Subject: Driverless forklift for narrow cold-store aisles

We build automated cold stores and need a driverless forklift for narrow aisles to sell as part of them. People don't like working at -25 °C, and our customers want the storage density. We expect to take 120 a year.

It must carry 1,000 kg at a load centre of 500 mm, on pallets 1,000 mm deep and 1,200 mm wide. It collects them from the floor straight ahead at the aisle end, where the fork opening is 100 mm high and there is room to turn a load. It stores them on both sides of the aisle, on beams from 0.4 to 4.0 m high. It also serves conveyors 0.9 m high under a 2.75 m ceiling, and our doors have the same height.

Racks stand 1,700 mm apart, and pallets may overhang them by up to 75 mm on each side. Floor rails 120 mm high, with 1,330 mm between their faces, guide the truck. The floors are flat. Without a pallet the truck may be 3.0 m long and weigh 4.8 t. It should travel at 2 m/s in the open.

The electrics must be IP65. Our chargers give 48 V, and nobody should have to plug the truck in. ISO 3691-4 applies. If it stops in an aisle, one person must be able to step on and move it by hand control.

We aim at about €90,000 each, ex works. We assume a maker with the usual cutting, forming, machining, welding, moulding and painting, and suppliers of castings, forgings, gears, electronics, hydraulics and drives.

# The design

**What the aisle leaves**

1. **Envelope and load cases.** Overhanging pallets leave 775 mm each side of the truck's middle. Two load cases rule: a tonne held straight ahead, and a tonne reached into a rack. In the second, its centre lies up to 1,315 mm from the middle, which is 12.9 kN m. Head, carrier and forks bring this to about 15.6 kN m (estimate).

2. **Turn the forks, not the truck.** A reach truck must stand square to the rack, and nothing near 3 m long can do that here. Telescopic side forks fit the aisle but can't lift a pallet that lies ahead. So the forks swing through 180° on a head that traverses 1,240 mm. The swing axis is 635 mm ahead of the traverse frame's foremost face; half a pallet needs 600.

3. **Legs, not more counterweight.** With wheels under the mast's front, a pallet ahead would hang 1,618 mm beyond them. Low legs put the load wheels' middle 375 mm further forward and cut this to 1,243 mm. That keeps ballast within the mass limit. Four 120 x 90 mm wheels stand in pockets through a leg deck only 110 mm high.

4. **Drive and standing place side by side.** The battery lies across the body behind the mast. The drive unit stands 110 mm left of the middle, beside the well. Putting the 300 mm deep well behind it would make the truck more than 3.0 m long.

**Reaching 4 m from under a 2.75 m door**

5. **Three stages with free lift.** A two-stage mast with rails 2.65 m long would gain about 1.9 m from its stage and 1.6 m from its carriage: 3.5 m, too little. Three stages give 2 x 1,600 + 1,300 = 4,500 mm. The first 1,300 mm comes without the mast growing, which the low conveyors need.

6. **Stock channel and centre posts.** The price rules out a special mast profile at 120 a year, so all six rails are one S355 channel, 120 x 48 x 15 mm. Open channels resist a sideways moment badly. Crowned rollers on both flanks of a centre post take it instead: 15.6 kN m / 0.6 m = 26 kN a roller, rated 60 kN static. The posts are wear steel of 450 HB.

7. **Rams.** Each lift has two 50 mm rams, 3,927 mm² together. The free lift works 2:1 through chains: 2 x (1,000 + 675) kg x 9.81 / 3,927 = 8.4 MPa, or 84 bar, with 675 kg estimated for the moving parts. The main lift needs about 112 bar (estimate). Relief is at 130 bar.

**Head and drives**

8. **Electric head.** Hydraulic swing and traverse would add hoses over the mast, with thick oil at -25 °C. Three 7.5 mm leads carry power, 24 V and CAN over grooved pulleys at 6.6 diameters, then through an energy chain. Only the two free-lift hoses go over the mast.

9. **Traverse.** To speed up 1,370 kg at 0.5 m/s² with 3 % friction takes 1.1 kN. The gearmotor gives 145 x 34/20 / 0.068 = 3.6 kN. A tonne reached sideways also tries to tilt the head: 6.7 kN m over 542 mm between racks is 12 kN. One upright shaft ties both pinions and takes about 0.84 kN m of this. Keyless locking assemblies rated 2,000 N m hold them and let the forks be levelled.

10. **Swing.** A pallet's inertia is about 670 kg m². Reaching 18°/s in a second takes 210 N m, and a 1 % lean adds 67. The drive gives 500 x 36/26 = 692 N m. Two 60 mm tapered bearings carry about 7 kN m.

11. **Travel and steering.** Rolling at 2.5 % of 5,260 kg takes 1.3 kN; 500 N m on a 343 mm wheel gives 2.9 kN. Steering at standstill, with the wheel at its rated 2,600 kg and friction 0.5, takes 25.5 kN x 0.5 x 32.5 mm = 415 N m. The gearmotor gives 110 x 92/18 = 562 N m. The 65 N m brake gives 8.1 kN through 21.5:1 and stops the laden truck from 2.2 m/s in 1.6 m once it has closed, if the tyre grips.

12. **Stopping safely.** The safety controller's own outputs cut the current that holds the travel brake open, the drive torque and the lift valves. Four scanners, a rear edge and a red button feed it. Two castors on oil struts follow the floor in travel and lock at standstill.

**How it is made**

- Body, legs, mast cross members, carriage and head: laser- or flame-cut S355 plate and sawn bar, welded and painted. This needs no tooling at 120 a year. Plates are flat wherever possible, and bores that carry bearings are machined.
- Mast rails: sawn and drilled channel.
- Covers: DC01 sheet, laser-cut, folded or rolled.
- Shafts: turned 42CrMo4. Gears: cut and hardened. Racks: induction-hardened C45.
- Bought: battery, motors, gearbox, slewing ring, rams, chains, rollers, forged forks, scanners and lidar.

**Order of assembly and service**

1. Weld and paint the chassis; fit ballast, wheels, castors and drive unit.
2. Build each mast stage with its rollers, rams and sheaves, nest them, then fit the chains.
3. Lower the mast, with its two trunnions, into blocks on the legs, tie it to the body, and fit the head.
4. Fit hydraulics, controls, battery, covers, guard and lidar.
5. Fit the mast's two braces and set them to length. Fill, bleed, zero the encoders and test the stop circuit.

The drive tyre comes out through a rear hatch. The battery rolls out sideways.

**Check against the brief**

- 1,000 kg at 500 mm: the drives have the force; mast and head to be proof-loaded.
- Beams 0.4 to 4.0 m: met. Fork height reaches 4,565 mm. Turned aside with a pallet, the forks must stay 300 mm up to clear the legs.
- Floor pallets: met; the fork top lowers to 65 mm, for an opening 100 mm high.
- Conveyors: met; forks reach 1,365 mm with the mast closed, and need 900 + 100 mm.
- Aisle: met with the mast low. The widest side reaches 740 of 775 mm, less 4 mm of play in the rails. That leaves 31 mm, and the mast's sideways lean at 4 m must still be worked out against it. Pallets are left overhanging by 59 mm on the right and 35 mm on the left. A turning pallet sweeps at least 1,562 mm, so it is turned at the aisle end.
- Rails: met; 1,322 mm over the guide rollers, between faces 1,330 mm apart.
- Height: met, 2,456 mm under 2,750 mm.
- Length: met with the forks turned aside, 2,721 mm; missed with them straight ahead, 3,469 mm. Empty, the controller lets it travel only with them aside, unless it enters or leaves a pallet; may it be longer then, and while it swings them?
- Mass: 4,260 kg by estimate; to be weighed.
- Speed: body first the drive gives 2.2 m/s, but 2 m/s is met only if the laden truck stops from it within the scanners' 4 m field; missed forks first, where the safety controller allows 1.2 m/s. Runs in the open are routed body first, at the cost of a turn; do your routes have room for it? Grip on cold floors is to be tested. I set top speed and scanner fields by the longest stop measured there.
- IP65: missed at the main and branch fuses, whose holders are covered but not sealed. Both need sealed IP65 holders. Which ones, and how the crowded power panel makes room for them, is still to be worked out; their heating is to be tested. The stop button, key switch, joystick, contactor, valve coils, safety edge, aerial and charging contacts have no stated rating and are to be tested.
- -25 °C, automatic 48 V charging through side contacts, and ISO 3691-4: to be tested. Most electrics state no cold rating, and the S355 no impact grade; both must first be specified for -25 °C.
- Hand control: met, at 0.3 m/s. The roof leaves 1,949 mm over the well floor; 200 mm less would be too low for a regular driver's place. The warning lamp hangs 122 mm lower, so it sits on the left, over the motor cover and clear of the well. The roof box ends 56 mm below the lidar's window.
- €90,000: not costed; bought parts and workshop hours must be added up before release. Stock channel, flat plate and bought drives serve it.

Weak spots:

- The load axles have no rocker, so the floor must be flat.
- At full height and reach the truck tips at 8 to 9 % of side slope (estimate). I accept this only once a laden truck has passed the ISO 22915 tilt test; if it fails, ballast must be added low in the body, where the mass limit leaves 540 kg. The model that follows has neither that ballast nor the sealed fuse holders; the holders and every test and calculation still open here hold up its release.
- The pinion shaft slopes 3.9 minutes of arc in a bearing that allows 4 (estimate). That is too close to accept: the slope must be worked out with all tolerances, and if it exceeds 4, the shaft needs a thicker body or bearings that allow more.
- The carrier is lower than the standard class, so fork hooks are made to order.

design.py (build123d, millimetres) builds the pieces and their assembly, and ends with product, the parts list, where each made piece names the folder of its shop programs. Its other words: bodies: what moves as one, the first standing still; joins: how the copies of a body hold; joints: a tree, each at 0 in the pose drawn; stops: copies that meet at the end of a range; couples: gears, screws, belts and cables; rolls: how it runs on the floor; cables: drawn only; order: each copy with the way it comes from, and how far; show: about six seconds of the product at work; along: threaded on before the wire is fixed; carries: the load of its use; yearly: how many are made in a year; spec: the ratings, loads, sizes and flows of such a product; drives: what moves each axis; tools: tool points with their payload. Part 1 of 7:

FILE: design.py
"""Narrow aisle autonomous forklift: a one-tonne turret truck with a three-stage mast and a three-way head.

x is the truck's left, y its rear. The origin lies on the floor under the front of the outer mast rails.
A plate is sketched on its link's own datums, and its thickness runs from z = 0.
"""
import math
from functools import cache
from itertools import cycle

from build123d import *


# Body
CLEARANCE = 30
INSIDE, WALL = 500, 10
HALF = INSIDE + WALL
BODY_FRONT, BODY_REAR, WALL_END = 475, 1205, 1143
WALL_TOP, DECK_Z, DECK_T = 1098, 1077, 3
BULKHEAD_T, BULKHEAD_TOP, REAR_T, FLOOR_T = 50, 825, 12, 20
BAY_FRONT, BAY_REAR, PARTITION_T = BODY_FRONT + BULKHEAD_T, 795, 25  # battery bay
ROOM_FRONT, ROOM_REAR = BAY_REAR + PARTITION_T, BODY_REAR - REAR_T  # motor compartment
LID_Z, LID_T = 740, 20
LID_TOP = LID_Z + LID_T
WELL_X, WELL_Y, WELL_Z, WELL_T, WELL_WALL = -120, 868, 150, 50, 25  # the operator's well
WELL_TOP = WELL_Z + WELL_T
DOOR_Y, DOOR_Z, DOOR_T = (479, 852), (184, 742), 3
DOOR_SCREWS = [(y, z) for y in (495, 838) for z in (215, 710)]
BALLAST_T, REAR_BALLAST_T = 145, 180
BAY_Z = CLEARANCE + FLOOR_T + BALLAST_T
BALLAST_SCREWS = [(x, y) for x in (-350, 350) for y in (580, 740)]
REAR_BALLAST_SCREWS = [(y, 320) for y in (900, 1110)]
BED_Y, BED_T, BED_H, BED_Z, BED_ROLLER_D = (545, 775), 12, 60, BAY_Z + 20, 32  # the battery's roller bed
BED_ROLLERS = [160 * k - 400 for k in range(6)]
BATTERY_HALF, BATTERY_H, BATTERY_Z, BATTERY_STOP_T = 440, 470, BED_Z + BED_ROLLER_D / 2, 20
BATTERY_SCREWS, BATTERY_EYE = [(y, 265) for y in (610, 710)], (660, 350)
BATTERY_LEAD, BATTERY_SLOT, PLUG_Y = (368, 620), (100, 30), (618, 702)
VENT_PITCH = 30
SIDE_VENTS = [[(644, 700)], [(609, 730)], [(595, 702), (716, 760)], [(608, 644), (658, 766)], [(607, 732)], [(641, 699)]]  # from and to, top row first
FRONT_VENTS = [(x, x + 170, 837 + 43 * row) for x in (-302, -85, 132) for row in range(4)]
HOSE_SLOT, HOSE_SLOT_SIZE, EAR_X = (394, 787), (100, 28), 458
REAR_PANEL_X, REAR_PANEL_Z, REAR_PANEL_T = (WELL_X, INSIDE), (490, DECK_Z), 2
REAR_PANEL_SCREWS = [(x, z) for x in (-88, 195, 482) for z in (505, 1055)]
ISOLATOR_AT, ISOLATOR_D, ISOLATOR_HALF, ISOLATOR_SCREW, ISOLATOR_STUD, ISOLATOR_DEPTH = (345, 596), 66, 40, 32, 20, 80
DECK_SCREWS = [(-430, 480), (0, 480), (430, 480), (-430, WELL_Y + WELL_WALL / 2), (WELL_X + WELL_WALL / 2, 960), (-40, 1199), (430, 1199)]
DECK_HOLES = [(-325, 679), (-253, 705)]
DECK_SEAM, SEAM, DECK_BAR_W, DECK_BAR_H = 875, 1.5, 12, 25
STOP_AT, KEY_AT, STICK_AT, DISPLAY_AT, DISPLAY_ANGLE = (20, 1035), (-40, 1070), (-325, 590), (-235, 765), -58
DISPLAY_SCREWS = [(-55, 0), (55, 0)]
PAD_Z, PAD_SCREWS = 1040, [(1025, 1020), (1110, 1020)]
CHARGE_Y, CHARGE_Z, CHARGE_DEPTH = (853, 1088), (115, 316), 74
CHARGE_SCREWS = [(y, z) for y in (920, 1050) for z in (225, 290)]
CHARGE_LEAD = (900, 133)
BUMPER_X, BUMPER_Y, BUMPER_R, BUMPER_Z, BUMPER_T, EDGE_W = 600, (900, 1275), 150, 52, 8, 26
SCANNER_SCREWS = [(-45, 0), (45, 0)]
REAR_SCANNER, LEFT_SCANNER, RIGHT_SCANNER, FRONT_SCANNER = (400, 125), (1010, 125), (1143, 122), (484, 118)
RIGHT_SCANNER_TILT = -1.2
TYRE_HATCH_X, TYRE_HATCH_Z, TYRE_HATCH_T = (-72, 292), (72, 425), 6
TYRE_HATCH_SCREWS = [(x, z) for x in (TYRE_HATCH_X[0] - 14, TYRE_HATCH_X[1] + 14) for z in (100, 250, 400)]
JACK_X = 440
PEDAL_AT, PEDAL_SCREWS, MAT_X, MAT_Y, MAT_T = (-185, 985), [(x, y) for x in (-33, 33) for y in (-61, 61)], (-490, -240), (903, 1183), 9
WELL_LEADS = (PEDAL_AT[0], MAT_X[1] - 15)

# Outriggers
LEG_IN, LEG_OUT, LEG_T, LEG_TOP, LEG_DECK_T = 492, 630, 20, 100, 10
LEG_FACE = LEG_TOP + LEG_DECK_T
NOSE_Y, NOSE_R = -550, 70
SILL_Y, TAPER_Y, TAPER_X = 425, (540, 790), 598
WHEEL_D, WHEEL_W, WHEEL_Y, AXLE_D = 120, 90, (-438, -312), 25
FLAG_T, FLAG_REACH = 6, 32  # the plate that keeps an axle
TRACK = (LEG_IN + LEG_OUT) / 2
POCKET_Y = (-503, -232)
GUIDE_X, GUIDE_D, GUIDE_PIN_D = 630, 62, 16
FRONT_ROLLER, REAR_ROLLER = (GUIDE_X, -555), (GUIDE_X, 847)
SHOE_T, GUIDE_GAP, GUIDE_LUG_T = 20, 38, 12  # a guide roller stands between a shoe and a lug
SHOE_TOP, GUIDE_LUG_Z = CLEARANCE + SHOE_T, LEG_TOP - GUIDE_LUG_T
TIE_Y, TIE_W, TIE_H, TIE_Z = -480, 45, 30, 45
TIE_SCREWS = [(x, TIE_Y) for x in (445, 472)]
RUB_W, RUB_H, RUB_Z, RUB_Y, RUB_R = 20, 25, 60, -260, 150  # the rub rail stays 11 behind the guide rollers
TAPER = math.degrees(math.atan((LEG_OUT - TAPER_X) / (TAPER_Y[1] - TAPER_Y[0])))
KNEE_R = RUB_R - RUB_W / 2
RUB_RUNS = (TAPER_Y[0] - RUB_Y - KNEE_R * math.tan(math.radians(TAPER) / 2), 240)
TRUNNION, TRUNNION_D, BLOCK_X, BLOCK_T, BLOCK_HALF, CAP_H = (-12, 180), 50, 497, 45, 65, 45
CAP_SCREWS = [TRUNNION[0] - 45, TRUNNION[0] + 45]

# Guard and roof
GUARD_T, ROOF_Z, ROOF_T, RIM_H, ROOF_Y, ROOF_R = 20, 2155, 6, 50, (628, 1200), 60
GUARD_X = INSIDE - GUARD_T
GUARD_FOOT, GUARD_SCREWS = 835, [(y, z) for y in (523, 568) for z in (855, 1055)]
WINDOW_X, WINDOW_Y, SLAT_PITCH = 425, 750, 108
BOX_X, BOX_Y, BOX_Z, BOX_T, BOX_CHAMFER = 363, (830, 1170), (2182, 2362), 2, (14, 44)
BOX_FEET = [(x, y) for x in (-292, 292) for y in (860, 1140)]
BOX_SCREWS, BOX_SCREW_Z = (-200, 200), 2197
COMPUTER_AT, ROOF_LEAD = (0, 1000), (250, 1000)
LAMP_AT, AERIAL_AT = (455, 1085), (580, 1330)  # the lamp hangs clear of the well

# Drive unit
DRIVE = (110, 1007)
TYRE_D, TYRE_W, STUD_CIRCLE = 343, 130, 100
DRIVE_DECK_Z, DRIVE_DECK_T = 455, 25
DRIVE_DECK_TOP = DRIVE_DECK_Z + DRIVE_DECK_T
SLEW_BORE, SLEW_D, SLEW_H, SLEW_CIRCLES = 160, 295, 35, (184, 270)
SLEW_Z = DRIVE_DECK_Z - SLEW_H
STEER_MODULE, STEER_TEETH, STEER_PINION_TEETH, STEER_GEAR_Z, STEER_GEAR_W = 3, 92, 18, 492, 25
STEER_GEAR_TOP = STEER_GEAR_Z + STEER_GEAR_W
STEER_MOTOR = (DRIVE[0] + STEER_MODULE * (STEER_TEETH + STEER_PINION_TEETH) / 2, DRIVE[1])
BRIDGE_Z, BRIDGE_T, BRIDGE_W, BRIDGE_HALF, BRIDGE_FOOT = 548, 10, 90, 94, 130
MOTOR_D, MOTOR_TOP, MOTOR_CIRCLE, MOTOR_SPIGOT, BRAKE_CIRCLE = 200, 800, 232, 210, 145
BRAKE_D, BRAKE_H, PILOT_H = 165, 66, 8
SPUR_R, BEVEL_R = (19, 76), (13, 70)  # pitch radii in the gearbox
CASTOR_AT, CASTOR_D, CASTOR_TRAIL, CASTOR_HOLES = (402, 1080), 100, 28, 66
CASTOR_W, CASTOR_SHIM, CASTOR_SHIMS, CASTOR_SHELF_X = 90, 2, 4, 310
CASTOR_PLATE_T, CASTOR_RISE, STRUT_D, STRUT_H = 6, 10, 80, 48
CASTOR_TOP = WELL_Z - CASTOR_SHIMS * CASTOR_SHIM
CASTOR_PLATE_Z = CASTOR_TOP - CASTOR_PLATE_T
SWIVEL_TOP = CASTOR_PLATE_Z - CASTOR_RISE

# Hydraulics and electrics; each unit as (middle, length, width, height)
PUMP_UNIT = ((-240, 650), 180, 246, 10)
TANK = ((306, 700), 342, 240, 275)
VALVES = ((50, 585), 150, 110, 90)
COILS, COIL_D, COIL_H, PRESSURE_PORTS, SENSOR_H = [(x, -22) for x in (-38, 0, 38)], 32, 65, [(x, 32) for x in (-38, 0)], 60
CONTROL_BOX = ((-415, 812), 160, 104, 60)
SAFETY_PLC = ((-95, 818), 110, 90, 120)
CONVERTER = ((50, 818), 160, 90, 60)
HORN = ((-20, 735), 90, 56, 62)
CONTROL_FUSES = ((80, 735), 100, 56, 40)
PANEL_Y, PANEL_Z, PANEL_T = (885, 1185), (500, 1060), 10
PANEL_SCREWS = [(y, z) for y in (900, 1170) for z in (515, 1045)]
INVERTERS = [((1035, 615), 250, 160, 75), ((1035, 790), 250, 160, 75)]
STEER_DRIVE, CONTACTOR, FUSE = ((1115, 945), 120, 110, 50), ((990, 945), 80, 70, 85), ((920, 950), 45, 110, 45)
BRANCH_FUSES = ((1000, 1022), 100, 56, 40)
BOARD_L, BOARD_W, BOARD_T, STANDOFF_H = 100, 80, 1.6, 10
BOARD_HOLES = [(x, y) for x in (-45, 45) for y in (-35, 35)]

# Mast
RAIL_D, RAIL_W, RAIL_T, RAIL_GAP, STAGGER = 120, 48, 15, 8, 12
OUTER_X = 470
MIDDLE_X, INNER_X, CARRIAGE_X = (OUTER_X - k * (RAIL_W + RAIL_GAP) for k in (1, 2, 3))
OUTER_Y, MIDDLE_Y, INNER_Y = (RAIL_D / 2 - k * STAGGER for k in range(3))
OUTER_BACK, MIDDLE_BACK, INNER_BACK = (y + RAIL_D / 2 for y in (OUTER_Y, MIDDLE_Y, INNER_Y))
INNER_FRONT, INNER_GAP = INNER_Y - RAIL_D / 2, INNER_X - RAIL_W
OUTER_Z, MIDDLE_Z, INNER_Z = (50, 2350), (60, 2378), (60, 2385)
STAGE_STROKE, FREE_LIFT = 1600, (-750, 550)
STAGE_ROLLERS, CARRIAGE_ROLLERS = (110, 700), (1145, 1745)
ROLLER_D, ROLLER_W, RACE_W, ROLLER_BORE = 89.7, 30, 24, 35
STUB_PILOT, STUB_COLLAR, STUB_FLANGE_D, STUB_FLANGE_T = 24, 9, 66, 7
SIDE_ROLLERS, SIDE_CROWN_R, SIDE_PLAY, SIDE_INSET = (120, 740), 1000, 0.15, 3  # they run on both flanks of the centre posts
SIDE_HALF, SIDE_H, SIDE_T = 125, 80, 35
SIDE_REACH = SIDE_T + STUB_COLLAR - SIDE_INSET  # from the back of a frame to the front of the post that guides it
MAST_T, MAST_TOP_T, MAST_INSIDE, MAST_REAR = 20, 25, 270, 310
DOUBLER_T, GUSSET_Z, STAY_W, STAY_D, STAY_Y = 15, 2122, 25, 50, 233
LOW_COLLAR_Z, TIE_ARM_Z, HIGH_COLLAR_Z, HIGH_COLLAR_T = (727, 852), (690, 816), 1615, 40
MAST_TIE_SCREWS = [(x, z) for x in (-480, 480) for z in (775, 802)]
POST_W, POST_D, DIAGONAL_W = 70, 40, 60
WEB_T, WEB_BAND, SPINE_HALF, SPINE_R = 12, 100, 75, 40  # a spine backs a post across its frame's open bay
MIDDLE_WEB_Y = INNER_BACK + SIDE_REACH + POST_D
BRIDGE_REAR, LOW_BRIDGE_Z, HIGH_BRIDGE_Z = 207, 160, 2320
LOW_BRIDGE_TOP, TOP_WEB_Z, BRIDGE_WEB_Z, INNER_BRIDGE_Z = LOW_BRIDGE_Z + 40, 2230, 2225, 2270
INNER_CELLS, MIDDLE_CELLS, OUTER_CELLS = [(860, 1250), (1310, 1700)], [(280, 690), (790, 1205), (1255, 1670)], [(900, 1530)]
MAIN_RAM, MAIN_RAM_D, MAIN_ROD_D, MAIN_RAM_Z = (432, 165), 70, 50, (70, 1830)
RAM_CLAMP_Z = 1682
RAM_CLAMP_SCREWS = [(MAIN_RAM[1] + y, RAM_CLAMP_Z) for y in (-33, 33)]
SHEAVE_R, SHEAVE_W, SHEAVE_GAP, PIN_D = 60, 38, 30, 35  # leaf chain BL634 is 27.4 over its pins
MAIN_SHEAVE = (342, 175, 2095)
SHEAVE_PLATE_X = MIDDLE_X - RAIL_W
KEEPER_GAP, KEEPER_T, KEEPER_W, KEEPER_HALF = 5, 20, 45, 35  # over the main chains
SLACK_SWITCH, SLACK_SCREWS, SLACK_ROLLER_D, SLACK_ROLLER_H = (MAIN_SHEAVE[0], 290), [(-26, 0), (26, 0)], 19, 145
RAIL_PAD_D, RAIL_PAD_T, RAIL_PAD_Z, RAIL_PAD_SCREWS = 110, 6, 2320, [(0, -30), (0, 30)]
HOSE_PULLEY_D, HOSE_PULLEY_L, PULLEY_PITCH, GROOVE_DEPTH = 108, 116, 26, 8
HOSE_D, LEAD_D = 14.5, 7.5  # two hoses and three leads run over the pulleys
HOSE_GROOVE, LEAD_GROOVE = HOSE_D + 2, 3 * LEAD_D + 0.5
INNER_ANCHOR_Z = 300
FREE_RAM, FREE_RAM_D, FREE_ROD_D, FREE_RAM_Z = (378, -95), 66, 50, (390, 1190)
FREE_CLAMP_Z, YOKE_Z, YOKE_T, YOKE_GAP, FREE_SHEAVE_Z = 1115, 1565, 10, SHEAVE_W + 2, 1660
BRACE_X, BRACE_TOP, BRACE_FOOT, BRACE_D, EYE_W, EYE_REACH = 548, (252, 2259), (640, 1031), 35, 25, 78
BRACE_SPAN = math.dist(BRACE_TOP, BRACE_FOOT)
BRACE_L = round(BRACE_SPAN - 2 * 52)
BRACE_SLEEVE_D, BRACE_SLEEVE_WALL, BRACE_SLEEVE_L, BRACE_COLLAR_L, BRACE_COLLAR_AT = 45, 5, 130, 14, 355
TUB_X, TUB_REAR, TUB_R, TUB_Z, TUB_T, TUB_FLOOR = 255, 465, 45, (2270, 2371), 3, 2297
TUB_SCREWS, TUB_SCREW_Z, LIDAR_AT = (-150, 150), 2361, (0, 400)
LIDAR_SCREWS = [(-35, 0), (35, 0)]
WIRE_ENCODERS = [((200, 235), 110, 100, 80), ((150, 135), 110, 100, 80)]

# Carriage and traverse frame
CHEEK_T, CARRIAGE_Z, CARRIAGE_REAR = 25, (1095, 1795), 76
CHEEK_X = CARRIAGE_X - CHEEK_T
OVALS, OVAL_L, OVAL_W = (1195, 1360, 1708), 90, 50
TOWER_X, TOWER_Y, TOWER_T = 60, (-165, -15), 8
BEAM_Y, BEAM_X = (-295, -180), (-705, 725)
LOW_BEAM_Z, HIGH_BEAM_Z, LIP_W, LIP_H, BACK_RAIL_H, TRACK_TOP = (1060, 1095), (1607, 1632), 25, 25, 35, 1110
MODULE, RACK_L, RACK_H, RACK_W, RACK_SHIM = 4, 1420, 35, 35, 5
RACK_SCREWS = [BEAM_X[0] + 50 + 190 * k for k in range(8)]
RACK_DOWELS = [(RACK_SCREWS[k] + RACK_SCREWS[k + 1]) / 2 for k in (2, 3, 4)]  # they take a rack's thrust, which turns with the load's side
RACK_DOWEL_D, RACK_DOWEL_L, RACK_DOWEL_DEPTH = 10, 50, 16
END_T, END_POST_T, BUFFER_AT, BUFFER_H = 20, 25, (-240, 1520), 20
TRAVERSE_STROKE = 1240
TROUGH_Y, LINK_H, LINK_HALF, LOOP_R, LOOP_START = -234, 15, 19, 55, -30  # the energy chain on the low beam
LOOP_Z = (LOW_BEAM_Z[1] + LINK_H / 2, LOW_BEAM_Z[1] + LINK_H / 2 + 2 * LOOP_R)

# Head, with x from its own middle
HEAD_X, HEAD_HALF, HEAD_T = 632, 88, 15
HEAD_IN = HEAD_HALF - HEAD_T
COLUMN_Y, COLUMN_Z, HEAD_PLATE_T = (-548, -300), (1021, 1664), 20
SHAFT_Y, PINION_TEETH, MOTOR_PINION_TEETH, PINION_W, PINION_HUB = -345, 34, 20, 36, 10
LOCK_D, LOCK_L = 65, 45  # locking assembly 40 x 65
PITCH_Y = SHAFT_Y + MODULE * PINION_TEETH / 2
RACK_SCREW_Y = PITCH_Y + 19
TRAVERSE_MOTOR_Y = SHAFT_Y - MODULE * (PINION_TEETH + MOTOR_PINION_TEETH) / 2
LOW_PLATE_Z, HIGH_PLATE_Z, LOW_PINION_Z, HIGH_PINION_Z = 1088, 1530, 1059, 1565
BEARING_PLATE_T, SHAFT_BODY_D, SHAFT_LAND_D, SHAFT_SPACER_D, SEAL_W, SHAFT_RELIEF_W, SHAFT_RELIEF_H = 30, 60, 50, 48, 7, 40, 7
SHAFT_FILLET = 4  # from each journal of the pinion shaft into its body
TRACK_D, TRACK_H, TRACK_X, WIDE_TRACK_X = 52, 26, 46, 60
ECCENTRIC, ECCENTRIC_D, ECCENTRIC_L, ECCENTRIC_STUD_L, KEEPER_WASHER_T = 1, 24, 18, 41, 3  # the keeper's rollers
LID_TONGUE, KEEPER_TONGUE = (-518, -330), (-385, -340)  # the head's sides key into lid and keeper, and take the rollers' pull
LID_SCREWS = [(y, COLUMN_Z[1] + HEAD_PLATE_T / 2) for y in (-350, -424, -498)]
GEAR_HATCH_Z, GEAR_HATCH_T = (1578, 1636), 2
GEAR_HATCH_SCREWS = [(x, z) for x in (-60, 60) for z in (GEAR_HATCH_Z[0] + 9, GEAR_HATCH_Z[1] - 9)]
KEEPER_SCREWS = [(x, y) for x in (-80.5, 80.5) for y in (-325, -400)]
FLAG_SCREWS = [(70, -205), (70, -275)]
PIVOT_Y, PIVOT_D, LEAD_BORE = -935, 60, 20.5
HOUSING_D, HOUSING_BORE, HOUSING_Z, HOUSING_SEAT, HOUSING_PLATES = 130, 100, (956, 1226), 36, (1035, 1127)
MOTOR_WAY_D, TAIL_NOTCH_W, TAIL_NOTCH_DEPTH = 100, 106, 72  # in the housing plates
TAPER_D, TAPER_W = 110, 23.75  # bearing 30212
LUG_T, LUG_Z, LUG_R, LUG_HALF, LUG_REACH, LUG_WING = 30, (920, 1232), 58, 150, HEAD_HALF + BUFFER_H, 34
LUG_SCREWS, LUG_HOLE = (-132, -100, 100, 132), 14.5  # coarse holes: the carrier is tightened where the shimmed lugs stand
LUG_CLAMPS = [(-50, y) for y in (-40, 40)]  # two holes hold a lug while it is bored
ARM_Z, ARM_T = 1275, 20
ARM_TOP = ARM_Z + ARM_T
SWING_TEETH, SWING_PINION_TEETH, SWING_Z, SWING_W, SWING_HUB = 36, 26, 1318, 45, 18
SWING_MOTOR_Y = PIVOT_Y + MODULE * (SWING_TEETH + SWING_PINION_TEETH) / 2
FLANGE, FLANGE_T, FLANGE_HOLES, MOTOR_PILOT = 130, 12, 52, 90
SWING_REGISTER, SWING_DOWELS, SWING_DOWEL_D = 112, [(56, -37), (-56, 37)], 10
ENCODER_Z, ENCODER_POSTS = 1375, [(x, PIVOT_Y + 48) for x in (-73, 73)]
COVER_T, COVER_TOP, CAP_TOP, COVER_SLOPE = 2, 1568, 1468, (PIVOT_Y + 99, PIVOT_Y + 35)
COVER_SCREWS = [(y, ARM_Z + 10) for y in (-600, PIVOT_Y + 10)]
SERVO_DRIVES = [((x, -610), 32, 110, 140) for x in (-69, 69)]
HEAD_BOX_Z, GLAND_Y, GLAND_Z = 1482, 20, 42

# Carrier and forks, about the swing axis
CARRIER_HALF, CARRIER_Z, CARRIER_T, TOP_BAR_H, LOW_BAR_H, UPRIGHT_W, UPRIGHT_T = 485, (920, 1265), 35, 50, 60, 85, 20
UPRIGHT_Y, WINDOW_PLATE_HALF, WINDOW_HALF = CARRIER_HALF - UPRIGHT_W / 2, 228, 150
SWING_BUFFER = (PIVOT_Y + UPRIGHT_Y, 1180)
CARRIER_FACE = LUG_REACH + CARRIER_T
CARRIER_HOLES = (285, 320, 355, 455)
FORK_L, FORK_W, FORK_T, FORK_Y, FORK_Z, FORK_TIP_T, FORK_TAPER = 1050, 110, 40, 232, 815, 12, 560
FORK_SPREADS, FORK_TIP_R, LOCK_BOSS = (LUG_HALF + FORK_W / 2 + 5, FORK_Y, FORK_Y + 70), 52, 14
FORK_STOP_Y = 370
STRIP_W, STRIP_X, STRIP_SCREWS = 24, (-925, -15), (-80, -350, -620)

CLEAR = {3: 3.4, 4: 4.5, 5: 5.5, 6: 6.6, 8: 9, 10: 11, 12: 13.5, 16: 17.5, 20: 22}
PITCH = {3: 0.5, 4: 0.7, 5: 0.8, 6: 1, 8: 1.25, 10: 1.5, 12: 1.75, 16: 2, 20: 2.5}
KEYS = {20: (6, 6, 3.5), 32: (10, 8, 5), 40: (12, 8, 5), 50: (14, 9, 5.5), 60: (18, 11, 7)}  # DIN 6885: width, height, depth in the shaft
CIRCLIPS = {20: (1.2, 19, 1.3), 32: (1.5, 30.3, 1.6), 35: (1.5, 33, 1.6), 40: (1.75, 37.5, 1.85), 50: (2, 47, 2.15)}  # DIN 471: thickness, groove, its width
FIT, TIGHT = 0.04, 0.02  # off a shaft that slides into its bore; onto one that is pressed in (m5)
X, Y, Z = Vector(1, 0, 0), Vector(0, 1, 0), Vector(0, 0, 1)
BASE = (Align.CENTER, Align.CENTER, Align.MIN)
CUT = Mode.SUBTRACT


# ---------------------------------------------------------------- features

def outline(*corners, mode=Mode.ADD):
    """A polygon in the open sketch; a third number rounds its corner."""
    turn = sum(a[0] * b[1] - b[0] * a[1] for a, b in zip(corners, corners[1:] + corners[:1]))
    with BuildSketch(mode=Mode.PRIVATE) as shape:
        Polygon(*[c[:2] for c in (corners if turn > 0 else corners[::-1])], align=None)
        for u, v, radius in (c for c in corners if len(c) == 3):
            fillet(shape.vertices().sort_by_distance((u, v, 0))[0], radius)
    add(shape.sketch, mode=mode)


def both_sides(*half):
    """The corners of a symmetric outline from those on its +u side."""
    return (*half, *[(-c[0], *c[1:]) for c in reversed(half)])


def rect(u0, u1, v0, v1, radius=0, mode=Mode.ADD):
    with Locations(((u0 + u1) / 2, (v0 + v1) / 2)):
        if radius:
            RectangleRounded(abs(u1 - u0), abs(v1 - v0), radius, mode=mode)
        else:
            Rectangle(abs(u1 - u0), abs(v1 - v0), mode=mode)


def discs(points, d, mode=Mode.ADD):
    with Locations(*points):
        Circle(d / 2, mode=mode)


def holes(points, d):
    discs(points, d, CUT)


def slot(u, v, length, width, angle=0):
    with Locations((u, v)):
        SlotOverall(length, width, rotation=angle, mode=CUT)


def block(x0, x1, y0, y1, z0, z1, mode=Mode.ADD):
    with Locations(((x0 + x1) / 2, (y0 + y1) / 2, (z0 + z1) / 2)):
        Box(abs(x1 - x0), abs(y1 - y0), abs(z1 - z0), mode=mode)


def rounds(points, way, d, length, mode=Mode.ADD):
    with Locations(*[Plane(p, z_dir=way) for p in points]):
        Cylinder(d / 2, length, align=BASE, mode=mode)


def drill(points, way, d, depth):
    rounds(points, way, d, depth, CUT)


def blind(points, way, d, depth):
    """Holes that end in the drill's point."""
    drill(points, way, d, depth)
    with Locations(*[Plane(Vector(p) + way * depth, z_dir=way) for p in points]):
        Cone(d / 2, 0, 0.3 * d, align=BASE, mode=CUT)


def tap(points, way, d, depth):
    """Blind tapped holes: the thread at its major diameter, and the tap drill three pitches further."""
    drill(points, way, d, depth)
    blind(points, way, d - PITCH[d], depth + 3 * PITCH[d])


def countersink(points, way, d, depth, below=0):
    """Clearance holes for ISO 10642 screws, whose heads lie flush or as far below the face as given."""
    drill(points, way, CLEAR[d], depth)
    with Locations(*[Plane(p, z_dir=way) for p in points]):
        Cone(1.12 * d + below, 0.4 * d, 0.72 * d + below, align=BASE, mode=CUT)


def turned(profile, mode=Mode.ADD, about=Plane.XZ):
    """Revolves (radius, height) corners about the upright of a plane."""
    with BuildSketch(about, mode=Mode.PRIVATE) as section:
        outline(*profile)
    revolve(section.sketch, Axis(about.origin, about.y_dir), mode=mode)


def ring(bore, d, z0, z1):
    turned([(bore / 2, z0), (d / 2, z0), (d / 2, z1), (bore / 2, z1)])


def groove(d, z):
    """Profile corners of a circlip groove that starts at z, in rising order."""
    _, floor, width = CIRCLIPS[d]
    r = (d - FIT) / 2
    return [(r, z), (floor / 2, z), (floor / 2, z + width), (r, z + width)]


def shaft_keyway(d, z0, z1):
    """On the +x side; z0 and z1 are the centres of its round ends."""
    width, _, depth = KEYS[d]
    with BuildSketch(Plane.YZ.offset(d / 2 - depth), mode=Mode.PRIVATE) as seat:
        with Locations((0, (z0 + z1) / 2)):
            SlotCenterToCenter(z1 - z0, width, rotation=90)
    extrude(seat.sketch, amount=d / 2, mode=CUT)


def key_seat(d, middle, length):
    """The shaft's diameter and the centres of both ends, for a round-ended key."""
    half = (length - KEYS[d][0]) / 2
    return d, middle - half, middle + half


def keyway_reach(d):
    _, height, depth = KEYS[d]
    return d / 2 - depth + height + 0.3


def hub_keyway(d, z0, z1):
    block(0, keyway_reach(d), -KEYS[d][0] / 2, KEYS[d][0] / 2, z0, z1, CUT)


def folded(path, t, radius):
    """The section of a bent sheet in the open sketch: t thick to the left of path, inside radius as given."""
    points = [Vector(p) for p in path]
    lefts = [Z.cross((b - a).normalized()) for a, b in zip(points, points[1:])]
    near, far = [tuple(points[0])[:2]], [tuple(points[0] + lefts[0] * t)[:2]]
    for p, a, b in zip(points[1:], lefts, lefts[1:]):
        q, to_left = p + (a + b) * (t / (1 + a.dot(b))), a.cross(b).Z > 0
        near.append((p.X, p.Y, radius + t * to_left))
        far.append((q.X, q.Y, radius + t * (not to_left)))
    outline(*near, tuple(points[-1])[:2], tuple(points[-1] + lefts[-1] * t)[:2], *far[::-1])


BACKLASH = 0.3


@cache
def tooth_gaps(module, teeth):
    """The gaps of a 20 degree involute wheel that has a tooth on +x."""
    pitch, pressure = module * teeth / 2, math.radians(20)
    base, root, tip = pitch * math.cos(pressure), pitch - 1.25 * module, pitch + 1.2 * module
    involute = lambda r: math.tan(a := math.acos(min(base / r, 1))) - a
    width, run = (math.pi * module / 2 + BACKLASH) / 2, (pitch - root) / math.tan(pressure)
    polar = lambda r, angle, hand: (r * math.cos(angle), hand * r * math.sin(angle))
    corner = (width - (pitch - root) * math.tan(pressure)) / pitch
    root_curve = [(math.hypot(root, s), corner + math.atan(s / root) - (s + 0.03 * module * (1 - s / run)) / pitch) for s in (run * k / 4 for k in range(5))]  # what the hob's corner leaves
    radii = [root_curve[-1][0] + (tip - root_curve[-1][0]) * k / 5 for k in range(1, 6)]
    flank = root_curve[-1:] + [(r, width / pitch - involute(pitch) + involute(r)) for r in radii]
    with BuildSketch() as gap:
        with BuildLine():
            for hand in (1, -1):
                for curve in (root_curve, flank):
                    Spline(*[polar(*p, hand) for p in curve])
            ThreePointArc(polar(*root_curve[0], 1), (root, 0), polar(*root_curve[0], -1))
            Line(polar(*flank[-1], 1), polar(*flank[-1], -1))
        make_face()
    return Sketch([Rot(0, 0, 360 * (k + 0.5) / teeth) * gap.face() for k in range(teeth)])


def cut_teeth(module, teeth, z0, z1):
    extrude(Pos(0, 0, z0) * tooth_gaps(module, teeth), amount=z1 - z0, dir=Z, mode=CUT)


def tip_radius(module, teeth):
    return module * (teeth + 2) / 2


# ---------------------------------------------------------------- places

def at_z(points, z):
    return [(u, v, z) for u, v in points]


def pair(point):
    """A point on the truck's left, and before it its twin on the right."""
    return [(-point[0], *point[1:]), tuple(point)]


def circle(d, count, start=0, about=(0, 0)):
    angles = [math.radians(start + 360 * k / count) for k in range(count)]
    return [(about[0] + d / 2 * math.cos(a), about[1] + d / 2 * math.sin(a)) for a in angles]


def shifted(points, by):
    return [(u + by[0], v + by[1]) for u, v in points]


def square(half, about=(0, 0)):
    return shifted([(u, v) for u in (-half, half) for v in (-half, half)], about)


def feet(unit, placed=True):
    """The two screws at opposite corners of a unit's base."""
    middle, length, width, _ = unit
    return shifted([(s * (length / 2 - 8), s * (width / 2 - 8)) for s in (-1, 1)], middle if placed else (0, 0))


def flat(z):
    """A plate sketched in x and y, its thickness upward from z."""
    return Location((0, 0, z))


def side(x):
    """A plate sketched in y and z, its thickness toward +x."""
    return Plane.YZ.offset(x).location


def front(y):
    """A plate sketched in x and z, its thickness forward from y."""
    return Plane.XZ.offset(-y).location


def flats(z, t):
    return [Location((0, 0, z + t), (0, 180, 0)), flat(z)]


def sides(x, t):
    return [side(-x - t), side(x)]


def fronts(y, t):
    return [front(y - t) * Rot(0, 180, 0), front(y)]


def aim(points, way):
    return [Plane(p, z_dir=way).location for p in points]


def outward(points, way=1):
    """Places on both sides, each looking out of the truck (or into it)."""
    return [Plane((s * x, y, z), x_dir=Y * s * way, z_dir=X * s * way).location for s in (-1, 1) for x, y, z in points]


def on(base, places):
    return [base * place for place in places]


HEAD = Location((HEAD_X, 0, 0))
PIVOT = Location((HEAD_X, PIVOT_Y, 0))
STEERED = Location((*DRIVE, 0))
PANEL = Plane((INSIDE - PANEL_T, 0, 0), x_dir=Y, z_dir=X).location


# ---------------------------------------------------------------- standard parts

def socket(across, top, depth):
    with BuildSketch(Plane.XY.offset(top), mode=Mode.PRIVATE) as key:
        RegularPolygon(across / 2, 6, major_radius=False)
    extrude(key.sketch, amount=-depth, mode=CUT)


def shank(d, length):
    return [(0, -length), (d / 2 - 0.5, -length), (d / 2, 0.5 - length)]


@cache
def make_cap_screw(d, length):
    head = {3: 5.5, 4: 7, 5: 8.5, 6: 10, 8: 13, 10: 16, 12: 18, 16: 24, 20: 30}[d] / 2
    with BuildPart() as screw:
        turned([*shank(d, length), (d / 2, 0), (head, 0), (head, 0.9 * d), (head - 0.1 * d, d), (0, d)])
        socket(0.8 * d, d, 0.55 * d)
    return screw.part


@cache
def make_button_screw(d, length):
    with BuildPart() as screw:
        turned([*shank(d, length), (d / 2, 0), (0.9 * d, 0), (0.9 * d, 0.15 * d), (0.7 * d, 0.4 * d), (0.42 * d, 0.55 * d), (0, 0.55 * d)])
        socket(0.6 * d, 0.55 * d, 0.35 * d)
    return screw.part


@cache
def make_sunk_screw(d, length):
    with BuildPart() as screw:
        turned([*shank(d, length), (d / 2, -0.62 * d), (1.12 * d, 0), (0, 0)])
        socket(0.6 * d, 0, 0.4 * d)
    return screw.part


@cache
def make_set_screw(d, length):
    with BuildPart() as screw:
        turned([*shank(d, length), (d / 2, 0), (0, 0)])
        socket(d / 2, 0, 0.6 * d)
    return screw.part


@cache
def make_nut(d, across, height):
    with BuildPart() as nut:
        with BuildSketch():
            RegularPolygon(across / 2, 6, major_radius=False)
            holes([(0, 0)], d)
        extrude(amount=height)
    return nut.part


GROMMET_GRIP = 0.08


def make_grommet(hole, length):
    """Pushed into a hole from z = 0, up to its flange."""
    r = (hole + GROMMET_GRIP) / 2
    with BuildPart() as grommet:
        turned([(hole / 2 - 3.5, -length), (r - 1, -length), (r, 1 - length), (r, 0), (r + 3, 0), (r + 3, 2), (hole / 2 - 3.5, 2)])
    return grommet.part


def make_slot_grommet(length, width, depth):
    """Pushed into a slot from z = 0, up to its flange."""
    with BuildPart() as grommet:
        for grow, reach in ((GROMMET_GRIP, -depth), (6, 2)):
            with BuildSketch():
                SlotOverall(length + grow, width + grow)
                slot(0, 0, length - 5, width - 5)
            extrude(amount=reach)
    return grommet.part


@cache
def make_sleeve(bore, d, length):
    """A bought spacer, a seal or one ring of a bearing."""
    with BuildPart() as sleeve:
        ring(bore, d, 0, length)
    return sleeve.part


@cache
def make_circlip(d):
    thickness, floor, _ = CIRCLIPS[d]
    with BuildPart() as clip:
        with BuildSketch():
            discs([(0, 0.02 * d)], floor + 0.18 * d)
            rect(-0.2 * d, 0.2 * d, -floor / 2 - 0.14 * d, -0.3 * d, 1)
            holes([(0, 0)], floor)
            rect(-0.07 * d, 0.07 * d, -d, 0, mode=CUT)
        extrude(amount=thickness)
    return clip.part


@cache
def make_key(d, length, round_ends=True):
    """As it lies in the +x side of its shaft, about its own middle height."""
    width, height, depth = KEYS[d]
    with BuildPart() as key:
        with BuildSketch(Plane.YZ.offset(d / 2 - depth)):
            if round_ends:
                SlotOverall(length, width, rotation=90)
            else:
                Rectangle(width, length)
        extrude(amount=height)
    return key.part


HEXAGON_STANDOFF_MALE_M = 3  # both threads, major diameter
HEXAGON_STANDOFF_MALE_PITCH = 0.5  # thread pitch
HEXAGON_STANDOFF_MALE_L = 10  # length of the hexagon, the height that it gives
HEXAGON_STANDOFF_MALE_STUD = 6  # stud length
HEXAGON_STANDOFF_MALE_AF = 5.5  # width across flats
HEXAGON_STANDOFF_MALE_DEPTH = 6  # female thread depth


def make_hexagon_standoff_male_standoff():
    up, down = (Align.CENTER, Align.CENTER, Align.MIN), (Align.CENTER, Align.CENTER, Align.MAX)
    with BuildPart() as standoff:
        Cylinder(0.59 * HEXAGON_STANDOFF_MALE_AF, HEXAGON_STANDOFF_MALE_L, align=up)
        chamfer(standoff.edges().filter_by(GeomType.CIRCLE), 0.08 * HEXAGON_STANDOFF_MALE_AF)  # turned ends, which cut the hexagon's corners
        with BuildSketch():
            RegularPolygon(HEXAGON_STANDOFF_MALE_AF / 2, 6, major_radius=False, rotation=30)
        extrude(amount=HEXAGON_STANDOFF_MALE_L, mode=Mode.INTERSECT)
        with Locations((0, 0, HEXAGON_STANDOFF_MALE_L)):
            Cylinder(HEXAGON_STANDOFF_MALE_M / 2, HEXAGON_STANDOFF_MALE_DEPTH, align=down, mode=Mode.SUBTRACT)  # female thread, at its major diameter
        Cylinder(HEXAGON_STANDOFF_MALE_M / 2 - 0.65 * HEXAGON_STANDOFF_MALE_PITCH, 1.5 * HEXAGON_STANDOFF_MALE_PITCH, align=down)  # undercut
        with Locations((0, 0, -1.5 * HEXAGON_STANDOFF_MALE_PITCH)):
            Cylinder(HEXAGON_STANDOFF_MALE_M / 2, HEXAGON_STANDOFF_MALE_STUD - 1.5 * HEXAGON_STANDOFF_MALE_PITCH, align=down)  # stud
        chamfer(standoff.edges().group_by(Axis.Z)[0], 0.6 * HEXAGON_STANDOFF_MALE_PITCH)
    return standoff.part


def make_shoulder_screw(d, length, thread_d, thread_l):
    """With a low head; the shoulder is ground to f9."""
    r = (d - FIT) / 2
    with BuildPart() as screw:
        turned([*shank(thread_d, length + thread_l), (thread_d / 2, -length), (r, -length), (r, 0), (0.75 * d, 0), (0.75 * d, 3), (0.75 * d - 1, 4), (0, 4)])
        socket(d / 2, 4, 6)
    return screw.part


def make_spring_pin(d, length):
    """ISO 8752, about its middle."""
    r, half = (d + TIGHT) / 2, length / 2
    with BuildPart() as pin:
        turned([(0.3 * d, -half), (0.4 * d, -half), (r, 0.75 - half), (r, half - 0.75), (0.4 * d, half), (0.3 * d, half)])
        block(-0.06 * d, 0.06 * d, -d, 0, -half, half, CUT)
    return pin.part


def make_eye_bolt():
    """DIN 580 M12."""
    with BuildPart() as bolt:
        turned([*shank(12, 20.5), (6, 0), (15, 0), (15, 4.5), (3.5, 10), (0, 10)])
        with Locations(Location((0, 0, 28), (90, 0, 0))):
            Torus(21, 6)
    return bolt.part


def thread(points, way, d, depth, male=False):
    return [{"male": male, "d": d, "pitch": PITCH[d], "from": list(Vector(p)), "to": list(Vector(p) + way * depth)} for p in points]


@cache
def make_finned_unit(length, width, height):
    """A sealed drive or converter on its base plate, with cooling ribs; its terminals are left out"""
    with BuildPart() as unit:
        with BuildSketch():
            RectangleRounded(length, width, 4)
            holes(feet((None, length, width, height), False), CLEAR[6])
        extrude(amount=6)
        long, wide = (length / 2 - 18, width / 2) if length >= width else (length / 2, width / 2 - 18)
        block(-long, long, -wide, wide, 6, height - 8)
        with BuildSketch(Plane.XY.offset(height - 8)):
            with GridLocations(long / 2.5, 0, 5, 1):
                Rectangle(long / 6, 1.6 * wide)
        extrude(amount=8)
    return unit.part


@cache
def make_gearmotor(flange, hole, d, length, pilot, shaft):
    """A servo motor with its planetary gearbox: the flange's face is z = 0, the motor lies below."""
    with BuildPart() as case:
        with BuildSketch():
            RectangleRounded(flange, flange, 8)
            holes(square(hole), CLEAR[8])
        extrude(amount=-FLANGE_T)
        turned([(0, 4), (pilot / 2, 4), (pilot / 2, -1), (d / 2, -1), (d / 2, -0.45 * length), (0.42 * d, -0.47 * length),
                (0.42 * d, -0.88 * length), (0.33 * d, -0.9 * length), (0.33 * d, -length), (0, -length)])
        turned([(0, 4), (shaft / 2 + 4.05, 4), (shaft / 2 + 4.05, -20), (shaft / 2 + 10, -20), (shaft / 2 + 10, -40), (0, -40)], CUT)
    return case.part


@cache
def make_gearmotor_shaft(d, shoulder, width):
    """Its output, with the key that it is sold with."""
    top, r = shoulder + width, (d - FIT) / 2
    with BuildPart() as shaft:
        turned([(0, -39.9), (d / 2 + 9.9, -39.9), (d / 2 + 9.9, -20.1), (d / 2 + 4, -20.1), (d / 2 + 4, shoulder), (r, shoulder),
                *groove(d, top), (r, top + 4.5), (r - 0.5, top + 5), (0, top + 5)])
        block(0, keyway_reach(d) - 0.3, 0.01 - KEYS[d][0] / 2, KEYS[d][0] / 2 - 0.01, shoulder + 2, top - 2)
    return shaft.part


def make_io_board():
    with BuildPart() as board:
        with BuildSketch():
            Rectangle(BOARD_L, BOARD_W)
            holes(BOARD_HOLES, 3.2)
        extrude(amount=BOARD_T)
    return board.part


# ---------------------------------------------------------------- chassis

def wall_openings():
    """What both side walls have: the battery's way out, vents and the door's screws."""
    rect(BAY_FRONT + 2, BAY_REAR - 2, BAY_Z - 1, LID_Z - 13, 6, CUT)
    for row, vents in enumerate(SIDE_VENTS):
        for y0, y1 in vents:
            slot((y0 + y1) / 2, 983 - row * VENT_PITCH, y1 - y0, WALL)
    holes(DOOR_SCREWS, 5)


def scanner_seat(at, tilt=0):
    holes(circle(2 * SCANNER_SCREWS[1][0], 2, tilt, at), 6)
    holes([at], 16.5)


def make_right_wall():
    with BuildPart() as wall:
        with BuildSketch():
            outline((BODY_FRONT, CLEARANCE), (BODY_REAR, CLEARANCE), (BODY_REAR, WELL_TOP), (WALL_END, WELL_TOP, 10), (WALL_END, PAD_Z),
                    (985, PAD_Z, 20), (890, WALL_TOP, 60), (BODY_FRONT + 14, WALL_TOP, 10), (BODY_FRONT, DECK_Z - 18))
            wall_openings()
            holes(CHARGE_SCREWS, CLEAR[8])
            slot(*CHARGE_LEAD, 56, 24)
            holes(PAD_SCREWS, CLEAR[6])
            scanner_seat(RIGHT_SCANNER, RIGHT_SCANNER_TILT)
        extrude(amount=WALL)
        countersink(at_z(GUARD_SCREWS, 0), Z, 12, WALL)
    return wall.part


def make_left_wall():
    with BuildPart() as wall:
        with BuildSketch():
            outline((BODY_FRONT, CLEARANCE), (BODY_REAR, CLEARANCE), (BODY_REAR, WALL_TOP, 20), (BODY_FRONT + 14, WALL_TOP, 10), (BODY_FRONT, DECK_Z - 18))
            wall_openings()
            holes(PANEL_SCREWS, 8)
            scanner_seat(LEFT_SCANNER)
        extrude(amount=WALL)
        countersink(at_z(GUARD_SCREWS, WALL), -Z, 12, WALL)
        countersink(at_z(REAR_BALLAST_SCREWS, WALL), -Z, 10, WALL)
    return wall.part


def make_floor():
    with BuildPart() as floor:
        with BuildSketch():
            rect(-INSIDE, INSIDE, BAY_FRONT, BAY_REAR)
        extrude(amount=FLOOR_T)
        countersink(at_z(BALLAST_SCREWS, 0), Z, 12, FLOOR_T)
    return floor.part


def make_bulkhead():
    with BuildPart() as bulkhead:
        with BuildSketch():
            outline(*both_sides((INSIDE, CLEARANCE), (INSIDE, BULKHEAD_TOP), (EAR_X, BULKHEAD_TOP), (EAR_X, LID_TOP)))
            holes(MAST_TIE_SCREWS, CLEAR[12])
        extrude(amount=BULKHEAD_T)
    return bulkhead.part


def make_vent_wall():
    with BuildPart() as wall:
        with BuildSketch():
            outline(*both_sides((EAR_X, LID_TOP), (EAR_X, BULKHEAD_TOP), (INSIDE, BULKHEAD_TOP), (INSIDE, DECK_Z)))
            for x, z in pair(HOSE_SLOT):
                slot(x, z, *HOSE_SLOT_SIZE)
            for x0, x1, z in FRONT_VENTS:
                slot((x0 + x1) / 2, z + 12, x1 - x0, 12)
            for x in (-483, 483):
                for z in (890, 955):
                    slot(x, z, 36, WALL, 90)
        extrude(amount=WALL)
        tap([(x, DECK_Z, WALL / 2) for x, y in DECK_SCREWS if y < BAY_FRONT], -Y, 5, 12)
    return wall.part


def make_partition():
    with BuildPart() as wall:
        with BuildSketch():
            rect(-INSIDE, INSIDE, CLEARANCE, LID_Z)
            for x, z in pair(BATTERY_LEAD):
                slot(x, z, *BATTERY_SLOT)
        extrude(amount=PARTITION_T)
    return wall.part

LID_UNITS = [TANK, VALVES, CONTROL_BOX, SAFETY_PLC, CONVERTER, HORN, CONTROL_FUSES]
PUMP_SCREWS = shifted([(x, y) for x in (-70, 70) for y in (-112, 112)], PUMP_UNIT[0])
DUCT_LEAD = (-240, 844)


def make_battery_lid():
    with BuildPart() as lid:
        with BuildSketch():
            rect(-INSIDE, INSIDE, BAY_FRONT, WELL_Y)
            holes([p for unit in LID_UNITS for p in feet(unit)], 6)
            holes(PUMP_SCREWS, 10)
            rect(DUCT_LEAD[0] - 40, DUCT_LEAD[0] + 40, DUCT_LEAD[1] - 12, 2 * WELL_Y, 10, CUT)
        extrude(amount=LID_T)
    return lid.part


def make_well_front():
    with BuildPart() as wall:
        with BuildSketch():
            rect(-INSIDE, WELL_X, WELL_TOP, DECK_Z)
            for x in WELL_LEADS:
                rect(x - 13, x + 13, 0, WELL_TOP + 18, 6, CUT)
        extrude(amount=WELL_WALL)
        tap([(x, DECK_Z, WELL_WALL / 2) for x, y in DECK_SCREWS if y == WELL_Y + WELL_WALL / 2], -Y, 5, 12)
    return wall.part


def make_well_side():
    with BuildPart() as wall:
        with BuildSketch():
            outline((ROOM_FRONT, CLEARANCE), (ROOM_REAR, CLEARANCE), (ROOM_REAR, DECK_Z), (WELL_Y, DECK_Z), (WELL_Y, LID_Z), (ROOM_FRONT, LID_Z))
        extrude(amount=WELL_WALL)
        tap([(y, DECK_Z, WELL_WALL / 2) for x, y in DECK_SCREWS if x == WELL_X + WELL_WALL / 2], -Y, 5, 12)
    return wall.part


def make_well_floor():
    with BuildPart() as floor:
        with BuildSketch():
            rect(-INSIDE, WELL_X, ROOM_FRONT, ROOM_REAR)
            rect(DUCT_LEAD[0] - 40, DUCT_LEAD[0] + 40, 0, WELL_Y - 4, 10, CUT)
            holes(pair(CASTOR_AT)[:1], STRUT_D + 4)
        extrude(amount=WELL_T)
        tap(at_z(square(CASTOR_HOLES, pair(CASTOR_AT)[0]), 0), Z, 10, 27)
        tap(at_z(shifted(PEDAL_SCREWS, PEDAL_AT), WELL_T), -Z, 4, 11)
    return floor.part


def make_castor_shelf():
    with BuildPart() as shelf:
        with BuildSketch():
            rect(CASTOR_SHELF_X, INSIDE, ROOM_FRONT, ROOM_REAR)
            holes([CASTOR_AT], STRUT_D + 4)
        extrude(amount=WELL_T)
        tap(at_z(square(CASTOR_HOLES, CASTOR_AT), 0), Z, 10, 27)
    return shelf.part


BRIDGE_SCREWS = [(x, y) for x in (-25, 25) for y in (-BRIDGE_FOOT, BRIDGE_FOOT)]
DECK_LEAD, EDGE_LEAD = (420, 850), (-160, 72)


def make_drive_deck():
    with BuildPart() as deck:
        with BuildSketch():
            rect(WELL_X + WELL_WALL, INSIDE, ROOM_FRONT, ROOM_REAR)
            holes([DRIVE], 236)
            holes(circle(SLEW_CIRCLES[1], 8, 22.5, DRIVE), CLEAR[10])
            holes(shifted(BRIDGE_SCREWS, STEER_MOTOR), 10)
            rect(DECK_LEAD[0] - 15, DECK_LEAD[0] + 15, 0, DECK_LEAD[1] + 15, 10, CUT)
        extrude(amount=DRIVE_DECK_T)
    return deck.part


def make_rear_wall():
    x, z = ISOLATOR_AT[0] - ISOLATOR_HALF - 15, ISOLATOR_AT[1] + ISOLATOR_HALF + 15
    with BuildPart() as wall:
        with BuildSketch():
            outline((-INSIDE, CLEARANCE), (INSIDE, CLEARANCE), (INSIDE, DECK_Z), (WELL_X, DECK_Z), (WELL_X, WELL_TOP), (-INSIDE, WELL_TOP))
            outline((-70, 522, 20), (x, 522, 20), (x, z, 20), (464, z, 20), (464, 1038, 20), (-70, 1038, 20), mode=CUT)
            holes([ISOLATOR_AT], ISOLATOR_D + 1)
            holes(square(ISOLATOR_SCREW, ISOLATOR_AT), 5)
            holes(REAR_PANEL_SCREWS, 5)
            rect(*TYRE_HATCH_X, *TYRE_HATCH_Z, 20, CUT)
            holes(TYRE_HATCH_SCREWS, 8)
            scanner_seat(REAR_SCANNER)
            holes([EDGE_LEAD], 16.5)
        extrude(amount=REAR_T)
        tap([(x, DECK_Z, REAR_T / 2) for x, y in DECK_SCREWS if y > ROOM_REAR], -Y, 5, 12)
    return wall.part


def make_tyre_hatch():
    """Steered square, the drive wheel turns its screws to this opening, and comes out through it."""
    with BuildPart() as hatch:
        with BuildSketch():
            rect(TYRE_HATCH_X[0] - 28, TYRE_HATCH_X[1] + 28, TYRE_HATCH_Z[0] - 4, TYRE_HATCH_Z[1] + 15, 10)
            holes(TYRE_HATCH_SCREWS, CLEAR[8])
        extrude(amount=TYRE_HATCH_T)
    return hatch.part


def make_jack_pad():
    with BuildPart() as pad:
        block(-40, 40, BODY_REAR, BODY_REAR + 50, 0, BUMPER_Z - CLEARANCE)
    return pad.part


def make_hose_shelf():
    with BuildPart() as shelf:
        with BuildSketch():
            outline(*both_sides((462, BODY_FRONT), (462, 300, 15)))
            for x in (-HOSE_SLOT[0], HOSE_SLOT[0]):
                slot(x, 370, 100, 50)
        extrude(amount=WALL)
    return shelf.part


def make_shelf_gusset():
    with BuildPart() as gusset:
        with BuildSketch():
            outline((BODY_FRONT, LID_Z), (320, LID_Z), (320, 700), (430, 470, 20), (BODY_FRONT, 470))
        extrude(amount=WALL)
    return gusset.part


def make_leg_deck():
    with BuildPart() as deck:
        with BuildSketch():
            outline(*both_sides((LEG_IN, SILL_Y, 8), (LEG_IN, NOSE_Y), (LEG_OUT, NOSE_Y, NOSE_R), (LEG_OUT, TAPER_Y[0], KNEE_R), (TAPER_X, TAPER_Y[1]),
                                (HALF, TAPER_Y[1]), (HALF, BODY_FRONT)))
            for x in (-TRACK, TRACK):
                rect(x - WHEEL_W / 2 - 4, x + WHEEL_W / 2 + 4, *POCKET_Y, 12, CUT)
        extrude(amount=LEG_DECK_T)
    return deck.part


AXLES = [(y, WHEEL_D / 2) for y in WHEEL_Y]
FLAG_HOLES = [(0, 0), (-FLAG_REACH, 0)]


def make_inner_leg_plate():
    with BuildPart() as plate:
        with BuildSketch():
            outline((NOSE_Y, LEG_TOP), (NOSE_Y, CLEARANCE + 25), (NOSE_Y + 35, CLEARANCE), (BODY_FRONT, CLEARANCE), (BODY_FRONT, LEG_TOP))
            holes(AXLES, AXLE_D)
            holes(shifted(AXLES, FLAG_HOLES[1]), 8)
        extrude(amount=LEG_T)
    return plate.part


def make_outer_leg_plate():
    with BuildPart() as plate:
        with BuildSketch():
            rect(NOSE_Y + NOSE_R, BODY_FRONT, CLEARANCE, LEG_TOP)
            holes(AXLES, AXLE_D)
        extrude(amount=LEG_T)
    return plate.part


def make_leg_core():
    with BuildPart() as core:
        with BuildSketch():
            rect(LEG_IN + LEG_T, LEG_OUT - LEG_T, POCKET_Y[1], BODY_FRONT)
        extrude(amount=LEG_TOP - CLEARANCE)
    return core.part


def make_leg_root():
    with BuildPart() as root:
        with BuildSketch():
            outline((HALF, BODY_FRONT), (LEG_OUT, BODY_FRONT), (LEG_OUT, TAPER_Y[0], KNEE_R), (TAPER_X, TAPER_Y[1]), (HALF, TAPER_Y[1]))
        extrude(amount=LEG_TOP - CLEARANCE)
    return root.part


def make_sill():
    with BuildPart() as sill:
        with BuildSketch():
            rect(-LEG_IN, LEG_IN, SILL_Y, BODY_FRONT)
        extrude(amount=LEG_TOP - CLEARANCE)
    return sill.part


def nose_outline(*corner):
    outline((LEG_IN + LEG_T, NOSE_Y), *corner, (LEG_OUT, NOSE_Y + NOSE_R), (LEG_OUT - LEG_T, NOSE_Y + NOSE_R), (LEG_OUT - LEG_T, POCKET_Y[0], 6), (LEG_IN + LEG_T, POCKET_Y[0]))


def make_leg_nose():
    with BuildPart() as nose:
        with BuildSketch():
            nose_outline((LEG_OUT, NOSE_Y, NOSE_R - 0.5))
        extrude(amount=GUIDE_GAP)
    return nose.part


def nose_jaw(hole):
    """One jaw of the fork that holds a front guide roller."""
    x, y = FRONT_ROLLER
    nose_outline((LEG_OUT - NOSE_R, NOSE_Y), (x + 35, y - 38, 22))
    holes([FRONT_ROLLER], hole)


def make_nose_lug():
    with BuildPart() as lug:
        with BuildSketch():
            nose_jaw(GUIDE_PIN_D)
        extrude(amount=GUIDE_LUG_T)
    return lug.part


def make_nose_shoe():
    with BuildPart() as shoe:
        with BuildSketch():
            nose_jaw(12)
        extrude(amount=SHOE_T)
    return shoe.part


def rear_jaw(hole):
    x, y = REAR_ROLLER
    outline((HALF, y - 45), (x + 20, y - 17, 17), (x + 20, y + 17, 17), (HALF, y + 45))
    holes([REAR_ROLLER], hole)


def make_roller_lug():
    with BuildPart() as lug:
        with BuildSketch():
            rear_jaw(GUIDE_PIN_D)
        extrude(amount=GUIDE_LUG_T)
    return lug.part


def make_roller_shoe():
    with BuildPart() as shoe:
        with BuildSketch():
            rear_jaw(12)
        extrude(amount=SHOE_T)
    return shoe.part


def make_scanner_plate():
    x, z = FRONT_SCANNER
    with BuildPart() as plate:
        with BuildSketch():
            rect(x - 59, x + 59, SHOE_TOP + 10, z + 42, 6)
            scanner_seat(FRONT_SCANNER)
        extrude(amount=WALL)
    return plate.part


def make_tie_cleat():
    with BuildPart() as cleat:
        with BuildSketch():
            rect(425, LEG_IN, TIE_Y - TIE_W / 2, TIE_Y + TIE_W / 2)
            holes(TIE_SCREWS, 10)
        extrude(amount=TIE_Z - CLEARANCE)
    return cleat.part
